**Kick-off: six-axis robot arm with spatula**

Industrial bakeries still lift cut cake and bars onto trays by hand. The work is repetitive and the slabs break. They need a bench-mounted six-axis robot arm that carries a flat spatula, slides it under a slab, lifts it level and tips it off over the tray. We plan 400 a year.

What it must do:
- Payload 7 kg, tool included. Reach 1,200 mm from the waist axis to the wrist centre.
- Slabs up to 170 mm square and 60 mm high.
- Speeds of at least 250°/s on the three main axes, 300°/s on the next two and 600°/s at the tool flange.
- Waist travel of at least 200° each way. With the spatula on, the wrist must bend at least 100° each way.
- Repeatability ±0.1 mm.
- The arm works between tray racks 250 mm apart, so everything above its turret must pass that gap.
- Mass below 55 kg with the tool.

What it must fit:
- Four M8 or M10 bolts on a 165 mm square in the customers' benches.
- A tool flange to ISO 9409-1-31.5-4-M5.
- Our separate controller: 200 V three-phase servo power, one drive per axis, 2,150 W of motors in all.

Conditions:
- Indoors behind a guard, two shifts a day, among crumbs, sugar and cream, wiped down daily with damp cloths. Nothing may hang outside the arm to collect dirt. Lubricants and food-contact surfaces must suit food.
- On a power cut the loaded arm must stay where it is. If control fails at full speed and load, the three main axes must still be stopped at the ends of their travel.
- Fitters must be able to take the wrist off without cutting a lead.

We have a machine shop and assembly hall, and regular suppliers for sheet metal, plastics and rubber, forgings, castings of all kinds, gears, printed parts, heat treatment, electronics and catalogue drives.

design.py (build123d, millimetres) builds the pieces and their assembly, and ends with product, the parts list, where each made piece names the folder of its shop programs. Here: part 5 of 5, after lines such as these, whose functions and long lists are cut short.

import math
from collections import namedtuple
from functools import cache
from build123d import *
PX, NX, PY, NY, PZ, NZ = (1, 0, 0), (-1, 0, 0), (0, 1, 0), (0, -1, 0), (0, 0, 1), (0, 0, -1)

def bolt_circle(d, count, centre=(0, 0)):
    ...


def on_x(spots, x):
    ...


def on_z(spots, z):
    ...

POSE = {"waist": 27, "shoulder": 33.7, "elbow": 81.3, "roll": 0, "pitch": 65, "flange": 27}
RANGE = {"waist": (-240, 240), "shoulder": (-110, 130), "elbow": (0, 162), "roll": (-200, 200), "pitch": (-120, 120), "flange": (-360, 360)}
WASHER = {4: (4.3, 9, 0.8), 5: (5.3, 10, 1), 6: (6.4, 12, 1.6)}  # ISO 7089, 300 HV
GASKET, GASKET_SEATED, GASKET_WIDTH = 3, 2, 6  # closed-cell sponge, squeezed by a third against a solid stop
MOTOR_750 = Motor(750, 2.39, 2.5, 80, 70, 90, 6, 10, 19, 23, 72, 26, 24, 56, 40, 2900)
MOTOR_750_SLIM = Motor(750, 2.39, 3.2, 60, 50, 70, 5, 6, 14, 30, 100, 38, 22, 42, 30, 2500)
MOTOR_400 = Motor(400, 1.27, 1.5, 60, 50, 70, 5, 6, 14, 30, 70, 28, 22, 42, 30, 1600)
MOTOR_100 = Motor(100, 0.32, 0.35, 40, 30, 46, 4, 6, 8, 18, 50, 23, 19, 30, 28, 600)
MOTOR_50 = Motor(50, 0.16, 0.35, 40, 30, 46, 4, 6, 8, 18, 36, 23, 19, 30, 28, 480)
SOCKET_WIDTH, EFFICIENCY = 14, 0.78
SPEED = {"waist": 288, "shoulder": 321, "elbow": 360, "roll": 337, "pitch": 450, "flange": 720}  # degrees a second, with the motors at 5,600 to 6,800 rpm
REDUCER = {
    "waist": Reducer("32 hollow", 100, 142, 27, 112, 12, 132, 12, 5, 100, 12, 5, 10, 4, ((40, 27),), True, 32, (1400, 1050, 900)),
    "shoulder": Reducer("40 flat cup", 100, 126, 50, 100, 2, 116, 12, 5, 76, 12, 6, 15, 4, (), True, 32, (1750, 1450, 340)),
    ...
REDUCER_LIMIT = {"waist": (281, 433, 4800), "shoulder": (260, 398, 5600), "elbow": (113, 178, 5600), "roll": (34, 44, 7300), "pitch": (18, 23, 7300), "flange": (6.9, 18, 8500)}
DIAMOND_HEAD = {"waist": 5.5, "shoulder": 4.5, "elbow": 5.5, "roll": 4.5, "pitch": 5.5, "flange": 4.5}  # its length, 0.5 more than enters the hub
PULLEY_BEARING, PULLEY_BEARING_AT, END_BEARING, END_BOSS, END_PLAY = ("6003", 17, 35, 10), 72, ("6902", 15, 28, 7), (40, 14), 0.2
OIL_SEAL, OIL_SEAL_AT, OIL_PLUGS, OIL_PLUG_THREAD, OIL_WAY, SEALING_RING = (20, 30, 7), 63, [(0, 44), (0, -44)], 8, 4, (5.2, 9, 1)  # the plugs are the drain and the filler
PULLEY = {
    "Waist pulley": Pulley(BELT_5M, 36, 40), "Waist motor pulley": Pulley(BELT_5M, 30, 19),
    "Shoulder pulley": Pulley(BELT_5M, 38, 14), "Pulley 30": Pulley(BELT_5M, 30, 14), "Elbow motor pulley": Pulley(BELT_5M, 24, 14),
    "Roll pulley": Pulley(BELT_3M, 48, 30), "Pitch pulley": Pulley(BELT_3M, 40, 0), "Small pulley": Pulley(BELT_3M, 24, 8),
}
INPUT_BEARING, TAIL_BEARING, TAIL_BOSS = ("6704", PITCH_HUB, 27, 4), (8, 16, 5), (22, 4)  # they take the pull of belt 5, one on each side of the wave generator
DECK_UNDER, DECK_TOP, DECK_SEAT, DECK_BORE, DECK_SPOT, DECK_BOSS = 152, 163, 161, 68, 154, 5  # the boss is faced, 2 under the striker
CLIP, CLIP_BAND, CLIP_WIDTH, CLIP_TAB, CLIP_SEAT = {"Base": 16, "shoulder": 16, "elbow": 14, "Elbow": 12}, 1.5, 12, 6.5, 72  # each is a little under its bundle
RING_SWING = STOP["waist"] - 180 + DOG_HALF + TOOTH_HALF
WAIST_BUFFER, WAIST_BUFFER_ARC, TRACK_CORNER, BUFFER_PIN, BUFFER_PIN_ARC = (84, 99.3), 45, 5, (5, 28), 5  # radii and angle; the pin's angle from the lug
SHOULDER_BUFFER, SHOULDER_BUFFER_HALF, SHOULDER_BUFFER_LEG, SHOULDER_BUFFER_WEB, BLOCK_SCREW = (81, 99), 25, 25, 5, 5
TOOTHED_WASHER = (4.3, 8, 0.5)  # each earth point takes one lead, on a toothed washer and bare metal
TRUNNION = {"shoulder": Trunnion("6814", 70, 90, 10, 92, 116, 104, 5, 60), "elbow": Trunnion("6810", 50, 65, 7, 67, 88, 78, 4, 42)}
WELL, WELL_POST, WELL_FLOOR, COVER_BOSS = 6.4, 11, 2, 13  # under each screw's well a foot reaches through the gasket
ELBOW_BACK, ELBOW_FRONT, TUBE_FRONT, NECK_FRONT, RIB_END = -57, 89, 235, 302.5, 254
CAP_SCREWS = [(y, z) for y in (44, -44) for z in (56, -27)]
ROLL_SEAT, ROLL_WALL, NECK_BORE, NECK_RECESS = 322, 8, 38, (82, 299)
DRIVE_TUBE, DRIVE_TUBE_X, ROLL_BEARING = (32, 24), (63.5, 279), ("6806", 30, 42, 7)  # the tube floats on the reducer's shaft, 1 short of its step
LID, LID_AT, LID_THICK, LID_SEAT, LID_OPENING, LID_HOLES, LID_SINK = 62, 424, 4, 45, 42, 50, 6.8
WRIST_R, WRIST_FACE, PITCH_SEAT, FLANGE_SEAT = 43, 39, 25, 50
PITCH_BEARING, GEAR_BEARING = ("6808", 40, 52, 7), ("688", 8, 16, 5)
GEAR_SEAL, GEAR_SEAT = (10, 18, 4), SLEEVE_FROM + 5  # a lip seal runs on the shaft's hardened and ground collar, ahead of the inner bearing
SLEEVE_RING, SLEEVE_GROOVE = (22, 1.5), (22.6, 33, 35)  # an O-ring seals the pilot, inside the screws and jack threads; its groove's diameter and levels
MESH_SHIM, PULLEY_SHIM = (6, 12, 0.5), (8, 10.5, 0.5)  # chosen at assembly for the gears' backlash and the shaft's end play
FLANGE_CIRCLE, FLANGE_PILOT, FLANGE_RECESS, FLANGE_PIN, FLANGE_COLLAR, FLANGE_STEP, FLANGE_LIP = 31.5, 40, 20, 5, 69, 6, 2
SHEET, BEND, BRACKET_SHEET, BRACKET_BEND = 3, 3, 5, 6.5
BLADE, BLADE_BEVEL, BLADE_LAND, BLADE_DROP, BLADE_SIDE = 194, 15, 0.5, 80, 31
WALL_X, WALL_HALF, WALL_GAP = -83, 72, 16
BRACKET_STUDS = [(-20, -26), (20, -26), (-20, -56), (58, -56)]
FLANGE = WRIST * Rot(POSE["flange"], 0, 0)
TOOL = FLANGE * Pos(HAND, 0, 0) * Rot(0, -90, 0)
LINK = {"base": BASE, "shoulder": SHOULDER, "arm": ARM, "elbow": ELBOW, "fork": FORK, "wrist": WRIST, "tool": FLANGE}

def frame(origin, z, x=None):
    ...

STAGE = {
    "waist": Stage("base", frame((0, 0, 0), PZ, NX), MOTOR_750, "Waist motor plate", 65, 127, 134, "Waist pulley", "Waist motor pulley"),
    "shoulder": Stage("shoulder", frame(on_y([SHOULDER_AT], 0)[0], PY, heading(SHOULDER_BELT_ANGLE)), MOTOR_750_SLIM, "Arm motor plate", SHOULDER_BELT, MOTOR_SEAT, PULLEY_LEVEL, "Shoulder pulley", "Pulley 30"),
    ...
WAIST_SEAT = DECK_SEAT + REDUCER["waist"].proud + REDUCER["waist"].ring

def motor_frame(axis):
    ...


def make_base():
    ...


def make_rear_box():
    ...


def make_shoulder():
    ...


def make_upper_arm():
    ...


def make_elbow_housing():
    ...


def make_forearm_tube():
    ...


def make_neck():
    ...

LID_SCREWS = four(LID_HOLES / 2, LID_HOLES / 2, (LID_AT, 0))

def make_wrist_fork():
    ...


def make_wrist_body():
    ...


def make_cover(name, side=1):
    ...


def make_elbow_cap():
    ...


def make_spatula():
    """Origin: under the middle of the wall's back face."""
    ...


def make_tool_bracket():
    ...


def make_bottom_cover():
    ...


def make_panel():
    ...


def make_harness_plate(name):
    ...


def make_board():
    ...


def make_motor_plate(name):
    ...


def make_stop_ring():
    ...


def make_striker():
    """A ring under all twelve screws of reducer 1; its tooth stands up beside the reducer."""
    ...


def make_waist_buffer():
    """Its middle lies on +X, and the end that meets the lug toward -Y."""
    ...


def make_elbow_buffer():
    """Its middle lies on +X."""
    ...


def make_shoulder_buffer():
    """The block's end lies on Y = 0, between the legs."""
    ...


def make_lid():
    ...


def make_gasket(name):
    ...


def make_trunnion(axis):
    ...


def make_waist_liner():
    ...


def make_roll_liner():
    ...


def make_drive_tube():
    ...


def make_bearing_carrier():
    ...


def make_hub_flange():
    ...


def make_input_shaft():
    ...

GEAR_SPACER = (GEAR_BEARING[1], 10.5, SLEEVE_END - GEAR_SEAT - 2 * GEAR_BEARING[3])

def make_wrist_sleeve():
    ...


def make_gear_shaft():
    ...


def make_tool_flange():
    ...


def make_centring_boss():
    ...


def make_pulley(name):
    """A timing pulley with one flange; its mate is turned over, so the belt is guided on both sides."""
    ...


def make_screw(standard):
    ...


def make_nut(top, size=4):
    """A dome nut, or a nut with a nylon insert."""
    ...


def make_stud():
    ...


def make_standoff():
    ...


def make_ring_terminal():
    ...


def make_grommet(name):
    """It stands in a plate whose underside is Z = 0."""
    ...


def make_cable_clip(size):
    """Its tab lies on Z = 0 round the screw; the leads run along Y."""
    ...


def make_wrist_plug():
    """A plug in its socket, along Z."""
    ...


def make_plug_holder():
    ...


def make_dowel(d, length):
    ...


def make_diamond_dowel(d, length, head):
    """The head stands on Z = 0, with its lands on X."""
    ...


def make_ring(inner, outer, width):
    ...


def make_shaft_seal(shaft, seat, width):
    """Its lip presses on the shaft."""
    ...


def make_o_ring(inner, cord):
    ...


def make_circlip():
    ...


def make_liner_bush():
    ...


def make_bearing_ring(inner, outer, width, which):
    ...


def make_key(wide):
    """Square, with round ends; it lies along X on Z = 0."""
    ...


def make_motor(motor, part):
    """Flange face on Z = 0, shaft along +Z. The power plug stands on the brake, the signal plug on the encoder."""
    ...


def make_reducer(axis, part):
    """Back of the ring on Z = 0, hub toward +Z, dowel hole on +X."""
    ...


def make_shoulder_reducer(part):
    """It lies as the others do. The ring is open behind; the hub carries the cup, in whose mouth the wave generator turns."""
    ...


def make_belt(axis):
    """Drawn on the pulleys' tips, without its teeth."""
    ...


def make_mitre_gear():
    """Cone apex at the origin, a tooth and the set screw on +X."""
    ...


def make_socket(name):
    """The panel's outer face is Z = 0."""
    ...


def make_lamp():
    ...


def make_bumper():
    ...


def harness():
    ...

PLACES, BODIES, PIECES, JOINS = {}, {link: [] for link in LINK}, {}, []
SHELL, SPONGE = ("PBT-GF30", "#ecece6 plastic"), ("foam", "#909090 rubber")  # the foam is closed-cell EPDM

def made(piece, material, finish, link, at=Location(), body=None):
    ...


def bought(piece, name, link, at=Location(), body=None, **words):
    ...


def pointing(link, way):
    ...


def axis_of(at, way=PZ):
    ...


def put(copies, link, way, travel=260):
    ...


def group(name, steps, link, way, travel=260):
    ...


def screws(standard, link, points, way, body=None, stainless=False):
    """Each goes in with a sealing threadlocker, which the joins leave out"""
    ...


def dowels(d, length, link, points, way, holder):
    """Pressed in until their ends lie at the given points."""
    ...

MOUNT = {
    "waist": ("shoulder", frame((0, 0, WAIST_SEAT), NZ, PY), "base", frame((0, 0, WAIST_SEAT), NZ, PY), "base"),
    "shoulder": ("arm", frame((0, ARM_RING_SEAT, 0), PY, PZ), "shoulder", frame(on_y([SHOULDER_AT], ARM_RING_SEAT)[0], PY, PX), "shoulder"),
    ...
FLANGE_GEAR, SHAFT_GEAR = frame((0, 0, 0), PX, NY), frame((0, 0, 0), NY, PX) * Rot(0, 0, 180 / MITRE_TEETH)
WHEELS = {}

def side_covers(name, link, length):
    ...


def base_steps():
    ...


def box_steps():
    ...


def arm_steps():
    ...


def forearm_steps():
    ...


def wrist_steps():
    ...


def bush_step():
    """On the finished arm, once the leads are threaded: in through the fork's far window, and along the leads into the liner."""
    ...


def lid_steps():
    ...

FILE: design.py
def cover_steps():
    cap = ELBOW_BACK - GASKET_SEATED
    return [*side_covers("shoulder", "shoulder", 10), *side_covers("arm", "arm", 10), *side_covers("fork", "fork", 8),
            put(made("Cap gasket", *SPONGE, "elbow", frame((ELBOW_BACK - GASKET, 0, 0), PX)), "elbow", NX),
            put(made("Elbow cap", *SHELL, "elbow", Pos(cap, 0, 0)), "elbow", NX), screws("ISO4762 M3x10", "elbow", on_x(CAP_SCREWS, cap - WELL_FLOOR), NX),
            put(made("Lid gasket", *SPONGE, "fork", Pos(0, 0, LID_SEAT - GASKET_SEATED)), "fork", PZ),
            *lid_steps(), screws("ISO10642 M3x8", "fork", on_z(LID_SCREWS, LID_SEAT + LID_THICK), PZ)]


def tool_steps():
    at = FLANGE.inverse() * TOOL
    points = lambda spots: [tuple((at * Pos(*spot)).position) for spot in spots]
    bracket = made("Tool bracket", "stainless steel 304", "#a0a09e stainless steel", "tool", at)
    blade = made("Spatula", "stainless steel 304", "#8c8c8a stainless steel", "tool", at * Pos(WALL_X, BLADE_SIDE, -BLADE_DROP))
    studs = [bought("Stud", "STUD M4x12", "tool", frame(point, NZ), finish="stainless steel") for point in points(on_x(BRACKET_STUDS, WALL_X + SHEET))]
    nuts = [bought("Dome nut", "DIN1587 M4", "tool", frame(point, NZ), finish="stainless steel") for point in points(on_x(BRACKET_STUDS, WALL_X - BRACKET_SHEET))]
    JOINS.extend([stud, blade, "press"] for stud in studs)  # clinched, their heads flush with the wall; drawn as plain shanks
    boss = made("Centring boss", "stainless steel 304", "stainless steel", "tool", at)
    JOINS.append([boss, bracket, "press"])
    return [*group("bracket", [{"put": [bracket]}, put(boss, "tool", NX), dowels(FLANGE_PIN, 10, "tool", points([(FLANGE_CIRCLE / 2, 0, -BRACKET_SHEET)]), PX, bracket)], "tool", PX),
            screws("ISO4762 M5x12", "tool", points(on_z(bolt_circle(FLANGE_CIRCLE, 4), -BRACKET_SHEET)), PX, stainless=True),
            *group("blade", [{"put": [blade]}, put(studs, "tool", PZ)], "tool", PZ), put(nuts, "tool", NZ)]


def hinge(name, on, moves, link, at, **words):
    return {"name": name, "type": "hinge", "on": on, "moves": moves, "at": [round(v, 4) for v in (LINK[link] * at).position], "axis": pointing(link, axis_of(at)), **words}


def mechanism():
    """Joints, couples and drives of all six axes."""
    joints, couples, drives, links = [], [], [], list(LINK)
    where = {"waist": frame((0, 0, WAIST_SEAT - 10), PZ), "shoulder": frame((0, 0, 0), PY), "elbow": frame((0, 0, 0), PY), "roll": frame((ROLL_SEAT - 10, 0, 0), PX), "pitch": frame((0, 0, 0), PY), "flange": frame((FLANGE_SEAT + 10, 0, 0), PX)}
    for k, axis in enumerate(RANGE):
        stage, unit, carrier = STAGE[axis], REDUCER[axis], MOUNT[axis][4]
        joints.append(hinge(axis, links[k], links[k + 1], links[k + 1], where[axis], range=[round(end - POSE[axis], 1) for end in RANGE[axis]]))
        joints.append(hinge(axis + " input", carrier, axis + " input", carrier, MOUNT[axis][1 if carrier == MOUNT[axis][0] else 3]))
        joints.append(hinge(axis + " rotor", stage.link, axis + " rotor", stage.link, motor_frame(axis)))
        output = "hub" if MOUNT[axis][2] == links[k + 1] else "ring"
        sense = round(Vector(joints[-3]["axis"]).dot(Vector(joints[-2]["axis"])))  # input and output turn opposite ways
        couples.append({"follows": axis + " input", "drive": axis, "ratio": -sense * unit.ratio, "between": [f"{axis.title()} reducer wave generator-1", f"{axis.title()} reducer {output}-1"], "unit": True})
        wheel = "gear shaft" if axis == "flange" else axis + " input"
        if axis == "flange":
            joints.append(hinge(wheel, "wrist", wheel, "wrist", SHAFT_GEAR * Pos(0, 0, WRIST_FACE)))
            couples.append({"follows": wheel, "drive": "flange input", "ratio": -1, "between": ["Mitre gear-2", "Mitre gear-1"]})
        couples.append({"follows": axis + " rotor", "drive": wheel, "between": [WHEELS[axis + " rotor"], WHEELS[wheel]], "belt": f"{axis.title()} belt-1"})
        ratio, rotor = unit.ratio * PULLEY[stage.driven].teeth / PULLEY[stage.driver].teeth, BODIES[axis + " rotor"][0]
        mean, peak, fastest = REDUCER_LIMIT[axis]
        # Motor 6 also turns, degree for degree, with axis 5, whose centre its belt passes; only "with" says so
        drives.append({"joint": axis, "by": [rotor.replace("rotor", "stator"), rotor], "rated": min(mean, round(stage.motor.torque * ratio * EFFICIENCY, 1)), "peak": peak, "speed": min(SPEED[axis], 6 * fastest // unit.ratio), "brake": True,
                       **({"with": "pitch"} if axis == "flange" else {})})
    joints.append(hinge("stop ring", "base", "stop ring", "base", Pos(0, 0, DECK_SEAT), range=[-RING_SWING, RING_SWING]))
    return joints, couples, drives


def copies(piece, shape):
    return [at * shape for at in PLACES[piece]]


if __name__ == "__main__":
    order = base_steps() + arm_steps() + forearm_steps() + wrist_steps() + [bush_step()] + box_steps() + cover_steps() + tool_steps()
    joints, couples, drives = mechanism()
    assembly = Compound(children=[
        *copies("Base", make_base()),  # Base
        *copies("Shoulder", make_shoulder()),  # Shoulder
        *copies("Upper arm", make_upper_arm()),  # Upper arm
        *copies("Elbow housing", make_elbow_housing()),  # Elbow housing
        *copies("Wrist fork", make_wrist_fork()),  # Wrist fork
        *copies("Neck", make_neck()),  # Neck
        *copies("Forearm tube", make_forearm_tube()),  # Forearm tube
        *copies("Wrist body", make_wrist_body()),  # Wrist body
        *copies("Rear box", make_rear_box()),  # Rear box
        *copies("Waist liner", make_waist_liner()),  # Waist liner
        *copies("Waist pulley", make_pulley("Waist pulley")),  # Waist pulley
        *copies("Waist motor plate", make_motor_plate("Waist motor plate")),  # Waist motor plate
        *copies("Waist motor pulley", make_pulley("Waist motor pulley")),  # Waist motor pulley
        *copies("Base harness plate", make_harness_plate("Base")),  # Base harness plate
        *copies("Shoulder trunnion", make_trunnion("shoulder")),  # Shoulder trunnion
        *copies("Shoulder pulley", make_pulley("Shoulder pulley")),  # Shoulder pulley
        *copies("Arm motor plate", make_motor_plate("Arm motor plate")),  # Arm motor plate
        *copies("Pulley 30", make_pulley("Pulley 30")),  # Pulley 30
        *copies("Elbow trunnion", make_trunnion("elbow")),  # Elbow trunnion
        *copies("Elbow motor pulley", make_pulley("Elbow motor pulley")),  # Elbow motor pulley
        *copies("Roll liner", make_roll_liner()),  # Roll liner
        *copies("Bearing carrier", make_bearing_carrier()),  # Bearing carrier
        *copies("Drive tube", make_drive_tube()),  # Drive tube
        *copies("Roll pulley", make_pulley("Roll pulley")),  # Roll pulley
        *copies("Roll motor plate", make_motor_plate("Roll motor plate")),  # Roll motor plate
        *copies("Small pulley", make_pulley("Small pulley")),  # Small pulley
        *copies("Elbow harness plate", make_harness_plate("Elbow")),  # Elbow harness plate
        *copies("Tool flange", make_tool_flange()),  # Tool flange
        *copies("Wrist sleeve", make_wrist_sleeve()),  # Wrist sleeve
        *copies("Gear shaft", make_gear_shaft()),  # Gear shaft
        *copies("Pitch pulley", make_pulley("Pitch pulley")),  # Pitch pulley
        *copies("Wrist motor plate", make_motor_plate("Wrist motor plate")),  # Wrist motor plate
        *copies("Connector panel", make_panel()),  # Connector panel
        *copies("Junction board", make_board()),  # Junction board
        *copies("Panel gasket", make_gasket("Panel gasket")),  # Panel gasket
        *copies("Bottom cover", make_bottom_cover()),  # Bottom cover
        *copies("Shoulder gasket", make_gasket("Shoulder gasket")),  # Shoulder gasket
        *copies("Shoulder belt cover", make_cover("shoulder")),  # Shoulder belt cover
        *copies("Shoulder far cover", make_cover("shoulder", -1)),  # Shoulder far cover
        *copies("Arm gasket", make_gasket("Arm gasket")),  # Arm gasket
        *copies("Arm belt cover", make_cover("arm")),  # Arm belt cover
        *copies("Arm far cover", make_cover("arm", -1)),  # Arm far cover
        *copies("Fork gasket", make_gasket("Fork gasket")),  # Fork gasket
        *copies("Fork belt cover", make_cover("fork")),  # Fork belt cover
        *copies("Fork far cover", make_cover("fork", -1)),  # Fork far cover
        *copies("Cap gasket", make_gasket("Cap gasket")),  # Cap gasket
        *copies("Elbow cap", make_elbow_cap()),  # Elbow cap
        *copies("Lid gasket", make_gasket("Lid gasket")),  # Lid gasket
        *copies("Lid", make_lid()),  # Lid
        *copies("Tool bracket", make_tool_bracket()),  # Tool bracket
        *copies("Spatula", make_spatula()),  # Spatula
        *copies("Centring boss", make_centring_boss()),  # Centring boss
        *copies("Stop ring", make_stop_ring()),  # Stop ring
        *copies("Striker", make_striker()),  # Striker
        *copies("Waist buffer", make_waist_buffer()),  # Waist buffer
        *copies("Shoulder buffer", make_shoulder_buffer()),  # Shoulder buffer
        *copies("Elbow buffer", make_elbow_buffer()),  # Elbow buffer
        *copies("Hub flange", make_hub_flange()),  # Hub flange
        *copies("Input shaft", make_input_shaft()),  # Input shaft
        *copies("Waist reducer ring", make_reducer("waist", "ring")),  # Waist reducer ring
        *copies("Waist reducer bearing", make_reducer("waist", "bearing")),  # Waist reducer bearing
        *copies("Waist reducer seal", make_reducer("waist", "seal")),  # Waist reducer seal
        *copies("Waist reducer hub", make_reducer("waist", "hub")),  # Waist reducer hub
        *copies("Waist reducer wave generator", make_reducer("waist", "wave generator")),  # Waist reducer wave generator
        *copies("Motor 750 W frame 80 stator", make_motor(MOTOR_750, "stator")),  # Motor 750 W frame 80 stator
        *copies("Motor 750 W frame 80 rotor", make_motor(MOTOR_750, "rotor")),  # Motor 750 W frame 80 rotor
        *copies("Motor 750 W frame 80 brake", make_motor(MOTOR_750, "brake")),  # Motor 750 W frame 80 brake
        *copies("Motor 750 W frame 80 encoder", make_motor(MOTOR_750, "encoder")),  # Motor 750 W frame 80 encoder
        *copies("Shoulder reducer ring", make_shoulder_reducer("ring")),  # Shoulder reducer ring
        *copies("Shoulder reducer bearing", make_shoulder_reducer("bearing")),  # Shoulder reducer bearing
        *copies("Shoulder reducer seal", make_shoulder_reducer("seal")),  # Shoulder reducer seal
        *copies("Shoulder reducer hub", make_shoulder_reducer("hub")),  # Shoulder reducer hub
        *copies("Shoulder reducer wave generator", make_shoulder_reducer("wave generator")),  # Shoulder reducer wave generator
        *copies("Oil seal", make_shaft_seal(*OIL_SEAL)),  # Oil seal
        *copies("Circlip", make_circlip()),  # Circlip
        *copies("Bearing 6003 inner", make_bearing_ring(*PULLEY_BEARING[1:], "inner")),  # Bearing 6003 inner
        *copies("Bearing 6003 outer", make_bearing_ring(*PULLEY_BEARING[1:], "outer")),  # Bearing 6003 outer
        *copies("Bearing 6902 inner", make_bearing_ring(*END_BEARING[1:], "inner")),  # Bearing 6902 inner
        *copies("Bearing 6902 outer", make_bearing_ring(*END_BEARING[1:], "outer")),  # Bearing 6902 outer
        *copies("Motor 750 W frame 60 stator", make_motor(MOTOR_750_SLIM, "stator")),  # Motor 750 W frame 60 stator
        *copies("Motor 750 W frame 60 rotor", make_motor(MOTOR_750_SLIM, "rotor")),  # Motor 750 W frame 60 rotor
        *copies("Motor 750 W frame 60 brake", make_motor(MOTOR_750_SLIM, "brake")),  # Motor 750 W frame 60 brake
        *copies("Motor 750 W frame 60 encoder", make_motor(MOTOR_750_SLIM, "encoder")),  # Motor 750 W frame 60 encoder
        *copies("Elbow reducer ring", make_reducer("elbow", "ring")),  # Elbow reducer ring
        *copies("Elbow reducer bearing", make_reducer("elbow", "bearing")),  # Elbow reducer bearing
        *copies("Elbow reducer seal", make_reducer("elbow", "seal")),  # Elbow reducer seal
        *copies("Elbow reducer hub", make_reducer("elbow", "hub")),  # Elbow reducer hub
        *copies("Elbow reducer wave generator", make_reducer("elbow", "wave generator")),  # Elbow reducer wave generator
        *copies("Motor 400 W frame 60 stator", make_motor(MOTOR_400, "stator")),  # Motor 400 W frame 60 stator
        *copies("Motor 400 W frame 60 rotor", make_motor(MOTOR_400, "rotor")),  # Motor 400 W frame 60 rotor
        *copies("Motor 400 W frame 60 brake", make_motor(MOTOR_400, "brake")),  # Motor 400 W frame 60 brake
        *copies("Motor 400 W frame 60 encoder", make_motor(MOTOR_400, "encoder")),  # Motor 400 W frame 60 encoder
        *copies("Roll reducer ring", make_reducer("roll", "ring")),  # Roll reducer ring
        *copies("Roll reducer bearing", make_reducer("roll", "bearing")),  # Roll reducer bearing
        *copies("Roll reducer seal", make_reducer("roll", "seal")),  # Roll reducer seal
        *copies("Roll reducer hub", make_reducer("roll", "hub")),  # Roll reducer hub
        *copies("Roll reducer wave generator", make_reducer("roll", "wave generator")),  # Roll reducer wave generator
        *copies("Motor 100 W frame 40 stator", make_motor(MOTOR_100, "stator")),  # Motor 100 W frame 40 stator
        *copies("Motor 100 W frame 40 rotor", make_motor(MOTOR_100, "rotor")),  # Motor 100 W frame 40 rotor
        *copies("Motor 100 W frame 40 brake", make_motor(MOTOR_100, "brake")),  # Motor 100 W frame 40 brake
        *copies("Motor 100 W frame 40 encoder", make_motor(MOTOR_100, "encoder")),  # Motor 100 W frame 40 encoder
        *copies("Flange reducer ring", make_reducer("flange", "ring")),  # Flange reducer ring
        *copies("Flange reducer bearing", make_reducer("flange", "bearing")),  # Flange reducer bearing
        *copies("Flange reducer seal", make_reducer("flange", "seal")),  # Flange reducer seal
        *copies("Flange reducer hub", make_reducer("flange", "hub")),  # Flange reducer hub
        *copies("Flange reducer wave generator", make_reducer("flange", "wave generator")),  # Flange reducer wave generator
        *copies("Pitch reducer ring", make_reducer("pitch", "ring")),  # Pitch reducer ring
        *copies("Pitch reducer bearing", make_reducer("pitch", "bearing")),  # Pitch reducer bearing
        *copies("Pitch reducer seal", make_reducer("pitch", "seal")),  # Pitch reducer seal
        *copies("Pitch reducer hub", make_reducer("pitch", "hub")),  # Pitch reducer hub
        *copies("Pitch reducer wave generator", make_reducer("pitch", "wave generator")),  # Pitch reducer wave generator
        *copies("Pitch reducer tail bearing", make_ring(*TAIL_BEARING)),  # Pitch reducer tail bearing
        *copies("Motor 50 W frame 40 stator", make_motor(MOTOR_50, "stator")),  # Motor 50 W frame 40 stator
        *copies("Motor 50 W frame 40 rotor", make_motor(MOTOR_50, "rotor")),  # Motor 50 W frame 40 rotor
        *copies("Motor 50 W frame 40 brake", make_motor(MOTOR_50, "brake")),  # Motor 50 W frame 40 brake
        *copies("Motor 50 W frame 40 encoder", make_motor(MOTOR_50, "encoder")),  # Motor 50 W frame 40 encoder
        *copies("Waist belt", make_belt("waist")),  # Waist belt
        *copies("Washer M5", make_ring(*WASHER[5])),  # Washer M5
        *copies("Sealing ring", make_ring(*SEALING_RING)),  # Sealing ring
        *copies("Washer M6", make_ring(*WASHER[6])),  # Washer M6
        *copies("Buffer nut", make_nut("insert", BLOCK_SCREW)),  # Buffer nut
        *copies("Base grommet", make_grommet("Base")),  # Base grommet
        *copies("Ring terminal", make_ring_terminal()),  # Ring terminal
        *copies("Toothed washer", make_ring(*TOOTHED_WASHER)),  # Toothed washer
        *copies("Elbow bumper", make_bumper()),  # Elbow bumper
        *copies("Servo lamp", make_lamp()),  # Servo lamp
        *copies("Bearing 6814 inner", make_bearing_ring(*TRUNNION["shoulder"][1:4], "inner")),  # Bearing 6814 inner
        *copies("Bearing 6814 outer", make_bearing_ring(*TRUNNION["shoulder"][1:4], "outer")),  # Bearing 6814 outer
        *copies("Cable clip", make_cable_clip(CLIP["elbow"])),  # Cable clip
        *copies("Cable clip 16", make_cable_clip(CLIP["Base"])),  # Cable clip 16
        *copies("Cable clip 12", make_cable_clip(CLIP["Elbow"])),  # Cable clip 12
        *copies("Shoulder belt", make_belt("shoulder")),  # Shoulder belt
        *copies("Washer M4", make_ring(*WASHER[4])),  # Washer M4
        *copies("Bearing 6810 inner", make_bearing_ring(*TRUNNION["elbow"][1:4], "inner")),  # Bearing 6810 inner
        *copies("Bearing 6810 outer", make_bearing_ring(*TRUNNION["elbow"][1:4], "outer")),  # Bearing 6810 outer
        *copies("Elbow belt", make_belt("elbow")),  # Elbow belt
        *copies("Bearing 6806 inner", make_bearing_ring(*ROLL_BEARING[1:], "inner")),  # Bearing 6806 inner
        *copies("Bearing 6806 outer", make_bearing_ring(*ROLL_BEARING[1:], "outer")),  # Bearing 6806 outer
        *copies("Liner bush", make_liner_bush()),  # Liner bush
        *copies("Roll belt", make_belt("roll")),  # Roll belt
        *copies("Elbow grommet", make_grommet("Elbow")),  # Elbow grommet
        *copies("Mitre gear", make_mitre_gear()),  # Mitre gear
        *copies("Bearing 688 inner", make_bearing_ring(*GEAR_BEARING[1:], "inner")),  # Bearing 688 inner
        *copies("Bearing 688 outer", make_bearing_ring(*GEAR_BEARING[1:], "outer")),  # Bearing 688 outer
        *copies("Bearing 6808 inner", make_bearing_ring(*PITCH_BEARING[1:], "inner")),  # Bearing 6808 inner
        *copies("Bearing 6808 outer", make_bearing_ring(*PITCH_BEARING[1:], "outer")),  # Bearing 6808 outer
        *copies("Bearing 6704 inner", make_bearing_ring(*INPUT_BEARING[1:], "inner")),  # Bearing 6704 inner
        *copies("Bearing 6704 outer", make_bearing_ring(*INPUT_BEARING[1:], "outer")),  # Bearing 6704 outer
        *copies("Spacer", make_ring(*GEAR_SPACER)),  # Spacer
        *copies("Shim", make_ring(*PULLEY_SHIM)),  # Shim
        *copies("Mesh shim", make_ring(*MESH_SHIM)),  # Mesh shim
        *copies("Key 2x2x6", make_key(2)),  # Key 2x2x6
        *copies("Key 3x3x6", make_key(3)),  # Key 3x3x6
        *copies("Key 5x5x14", make_key(5)),  # Key 5x5x14
        *copies("Gear shaft seal", make_shaft_seal(*GEAR_SEAL)),  # Gear shaft seal
        *copies("Sleeve O-ring", make_o_ring(*SLEEVE_RING)),  # Sleeve O-ring
        *copies("Pitch belt", make_belt("pitch")),  # Pitch belt
        *copies("Flange belt", make_belt("flange")),  # Flange belt
        *copies("Standoff", make_standoff()),  # Standoff
        *copies("Stud", make_stud()),  # Stud
        *copies("Earth nut", make_nut("insert")),  # Earth nut
        *copies("Power socket", make_socket("Power socket")),  # Power socket
        *copies("Signal socket", make_socket("Signal socket")),  # Signal socket
        *copies("Plug holder", make_plug_holder()),  # Plug holder
        *copies("Wrist power plug", make_wrist_plug()),  # Wrist power plug
        *copies("Wrist signal plug", make_wrist_plug()),  # Wrist signal plug
        *copies("Dome nut", make_nut("dome")),  # Dome nut
        *copies("Button screw M4x6", make_screw("ISO7380 M4x6")),  # Button screw M4x6
        *copies("Button screw M5x5", make_screw("ISO7380 M5x5")),  # Button screw M5x5
        *copies("Cap screw M3x10", make_screw("ISO4762 M3x10")),  # Cap screw M3x10
        *copies("Cap screw M3x12", make_screw("ISO4762 M3x12")),  # Cap screw M3x12
        *copies("Cap screw M3x16", make_screw("ISO4762 M3x16")),  # Cap screw M3x16
        *copies("Cap screw M3x20", make_screw("ISO4762 M3x20")),  # Cap screw M3x20
        *copies("Cap screw M3x25", make_screw("ISO4762 M3x25")),  # Cap screw M3x25
        *copies("Cap screw M3x6", make_screw("ISO4762 M3x6")),  # Cap screw M3x6
        *copies("Cap screw M3x8", make_screw("ISO4762 M3x8")),  # Cap screw M3x8
        *copies("Cap screw M4x10", make_screw("ISO4762 M4x10")),  # Cap screw M4x10
        *copies("Cap screw M4x12", make_screw("ISO4762 M4x12")),  # Cap screw M4x12
        *copies("Cap screw M4x25", make_screw("ISO4762 M4x25")),  # Cap screw M4x25
        *copies("Cap screw M5x12", make_screw("ISO4762 M5x12")),  # Cap screw M5x12
        *copies("Cap screw M5x14", make_screw("ISO4762 M5x14")),  # Cap screw M5x14
        *copies("Cap screw M5x16", make_screw("ISO4762 M5x16")),  # Cap screw M5x16
        *copies("Cap screw M5x20", make_screw("ISO4762 M5x20")),  # Cap screw M5x20
        *copies("Cap screw M5x50", make_screw("ISO4762 M5x50")),  # Cap screw M5x50
        *copies("Cap screw M5x60", make_screw("ISO4762 M5x60")),  # Cap screw M5x60
        *copies("Cap screw M6x16", make_screw("ISO4762 M6x16")),  # Cap screw M6x16
        *copies("Cap screw M6x35", make_screw("ISO4762 M6x35")),  # Cap screw M6x35
        *copies("Countersunk screw M3x8", make_screw("ISO10642 M3x8")),  # Countersunk screw M3x8
        *copies("Countersunk screw M5x40", make_screw("ISO10642 M5x40")),  # Countersunk screw M5x40
        *copies("Dowel 3x10", make_diamond_dowel(3, 10, DIAMOND_HEAD["flange"])),  # Dowel 3x10
        *copies("Dowel 3x12", make_diamond_dowel(3, 12, DIAMOND_HEAD["roll"])),  # Dowel 3x12
        *copies("Dowel 3x16", make_dowel(3, 16)),  # Dowel 3x16
        *copies("Diamond dowel 3x16", make_diamond_dowel(3, 16, DIAMOND_HEAD["pitch"])),  # Diamond dowel 3x16
        *copies("Dowel 4x12", make_diamond_dowel(4, 12, DIAMOND_HEAD["elbow"])),  # Dowel 4x12
        *copies("Dowel 4x14", make_diamond_dowel(4, 14, DIAMOND_HEAD["waist"])),  # Dowel 4x14
        *copies("Dowel 5x10", make_dowel(5, 10)),  # Dowel 5x10
        *copies("Dowel 4x24", make_diamond_dowel(4, 24, DIAMOND_HEAD["shoulder"])),  # Dowel 4x24
        *copies("Dowel 5x28", make_dowel(*BUFFER_PIN)),  # Dowel 5x28
        *copies("Set screw M3x4", make_screw("ISO4026 M3x4")),  # Set screw M3x4
        *copies("Set screw M3x5", make_screw("ISO4026 M3x5")),  # Set screw M3x5
        *copies("Set screw M4x5", make_screw("ISO4026 M4x5")),  # Set screw M4x5
        *copies("Set screw M5x4", make_screw("ISO4026 M5x4")),  # Set screw M5x4
        *copies("Stainless cap screw M5x12", make_screw("ISO4762 M5x12")),  # Stainless cap screw M5x12
    ])
    product = {
        "name": "Six-axis robot arm with spatula",
        "yearly": 400,
        "pieces": PIECES, "bodies": BODIES, "joins": JOINS, "joints": joints, "couples": couples, "drives": drives, "order": order,
        "followers": [{"joint": "stop ring", "between": ["Stop ring-1", "Striker-1"], "pushed": True}],
        "stops": [{"joint": "stop ring", "at": side * RING_SWING, "between": ["Stop ring-1", f"Waist buffer-{k}"]} for k, side in ((1, -1), (2, 1))],
        # With the spatula the controller keeps axis 5 within 110 degrees, where its wall still clears the fork; the bare flange has the whole range.
        "tools": [{"on": "Tool flange-1", "at": [round(v, 1) for v in TOOL.position], "payload_kg": 7}],  # the spatula counts toward the payload
        "carries": [{"on": ["Spatula-1"], "newtons": 55}],

        # Rails, all from the controller, which is left out:
        #   200 V three-phase servo power, one drive for each axis: 5 A rated and 15 A peak (750 W), 2.7 and 8 A (400 W), 1 and 3 A (100 and 50 W).
        #     Power socket -> one orange lead for each motor (4 x 0.75 mm2, or 4 x 0.3 mm2 on axes 4 to 6). Its fourth core has a pin of its own and earths the motor and its link.
        #     Two more earth pins -> one green-yellow lead each -> the stud on the panel, and the screw in the base.
        #     Each drive limits its motor's current and trips on overload. The motors shed their heat through their plates into the castings.
        #   24 V 2.2 A brake supply, switched by the controller's safety contactors: signal socket -> grey looms -> J1 of the junction board -> fuse -> J2 to J7 -> one green lead
        #     for each motor's brake. Each coil has its own return through J1 or J9 to a switch in the controller, so that one axis can be released or tested alone,
        #     and a diode with a 33 V suppressor across it, so that it closes in about 20 ms. J8 -> black lead -> servo lamp, which is lit while this supply is on.
        #   5 V 0.6 A encoder supply and one serial pair for each axis: signal socket -> J1 and J9 -> J2 to J7 -> the same green leads -> encoders -> the drives' inputs.
        #     The leads' screens are earthed at a screw of the board.
        #   3.6 V 0.2 mA from the lithium cell on the board, behind a diode and a resistor, keeps the encoders' count for a year without power; a 0.47 F capacitor holds it for 15 minutes while the cell is changed.
        #   The stop button and guard door act on the controller's two-channel circuit: the drives brake the arm, then they and the 24 V are cut, so that the springs apply all brakes.
        #   The arm works inside that guard. The harness is threaded from the base upward before its clips and split grommets are closed and the covers go on.
        #   The wrist plugs pass the bare roll liner one by one, a power plug last, and the liner's bush goes in after them; the order leaves the leads out
        "cables": harness(),
        "show": [
            {"move": {"waist": -20, "shoulder": 14, "elbow": 38, "pitch": -52, "flange": -20}, "seconds": 1.1},  # down beside the cake
            {"move": {"waist": -22, "shoulder": 22, "elbow": 14, "pitch": -36, "flange": -22}, "seconds": 0.7},  # slide under it
            {"move": {"waist": 25, "shoulder": -8, "elbow": -8, "pitch": 16, "flange": 10}, "seconds": 1.0},  # lift it level
            {"move": {"waist": 80, "shoulder": 42, "elbow": -46, "pitch": 4, "flange": 80}, "seconds": 1.3},  # reach over the tray
            {"move": {"waist": 76, "shoulder": 40, "elbow": -36, "roll": 24, "pitch": -4, "flange": 70}, "seconds": 0.8},  # tip it off
            {"move": {"waist": 0, "shoulder": 0, "elbow": 0, "roll": 0, "pitch": 0, "flange": 0}, "seconds": 1.3},
        ],
        "stands": False, "mounted": ["Base-1"],
        "spec": {"grams": 42600, "volts": 200, "watts": 2150, "mates": [["Tool flange-1", "PCD 31.5"], ["Base-1", "holes 165"]]},
    }
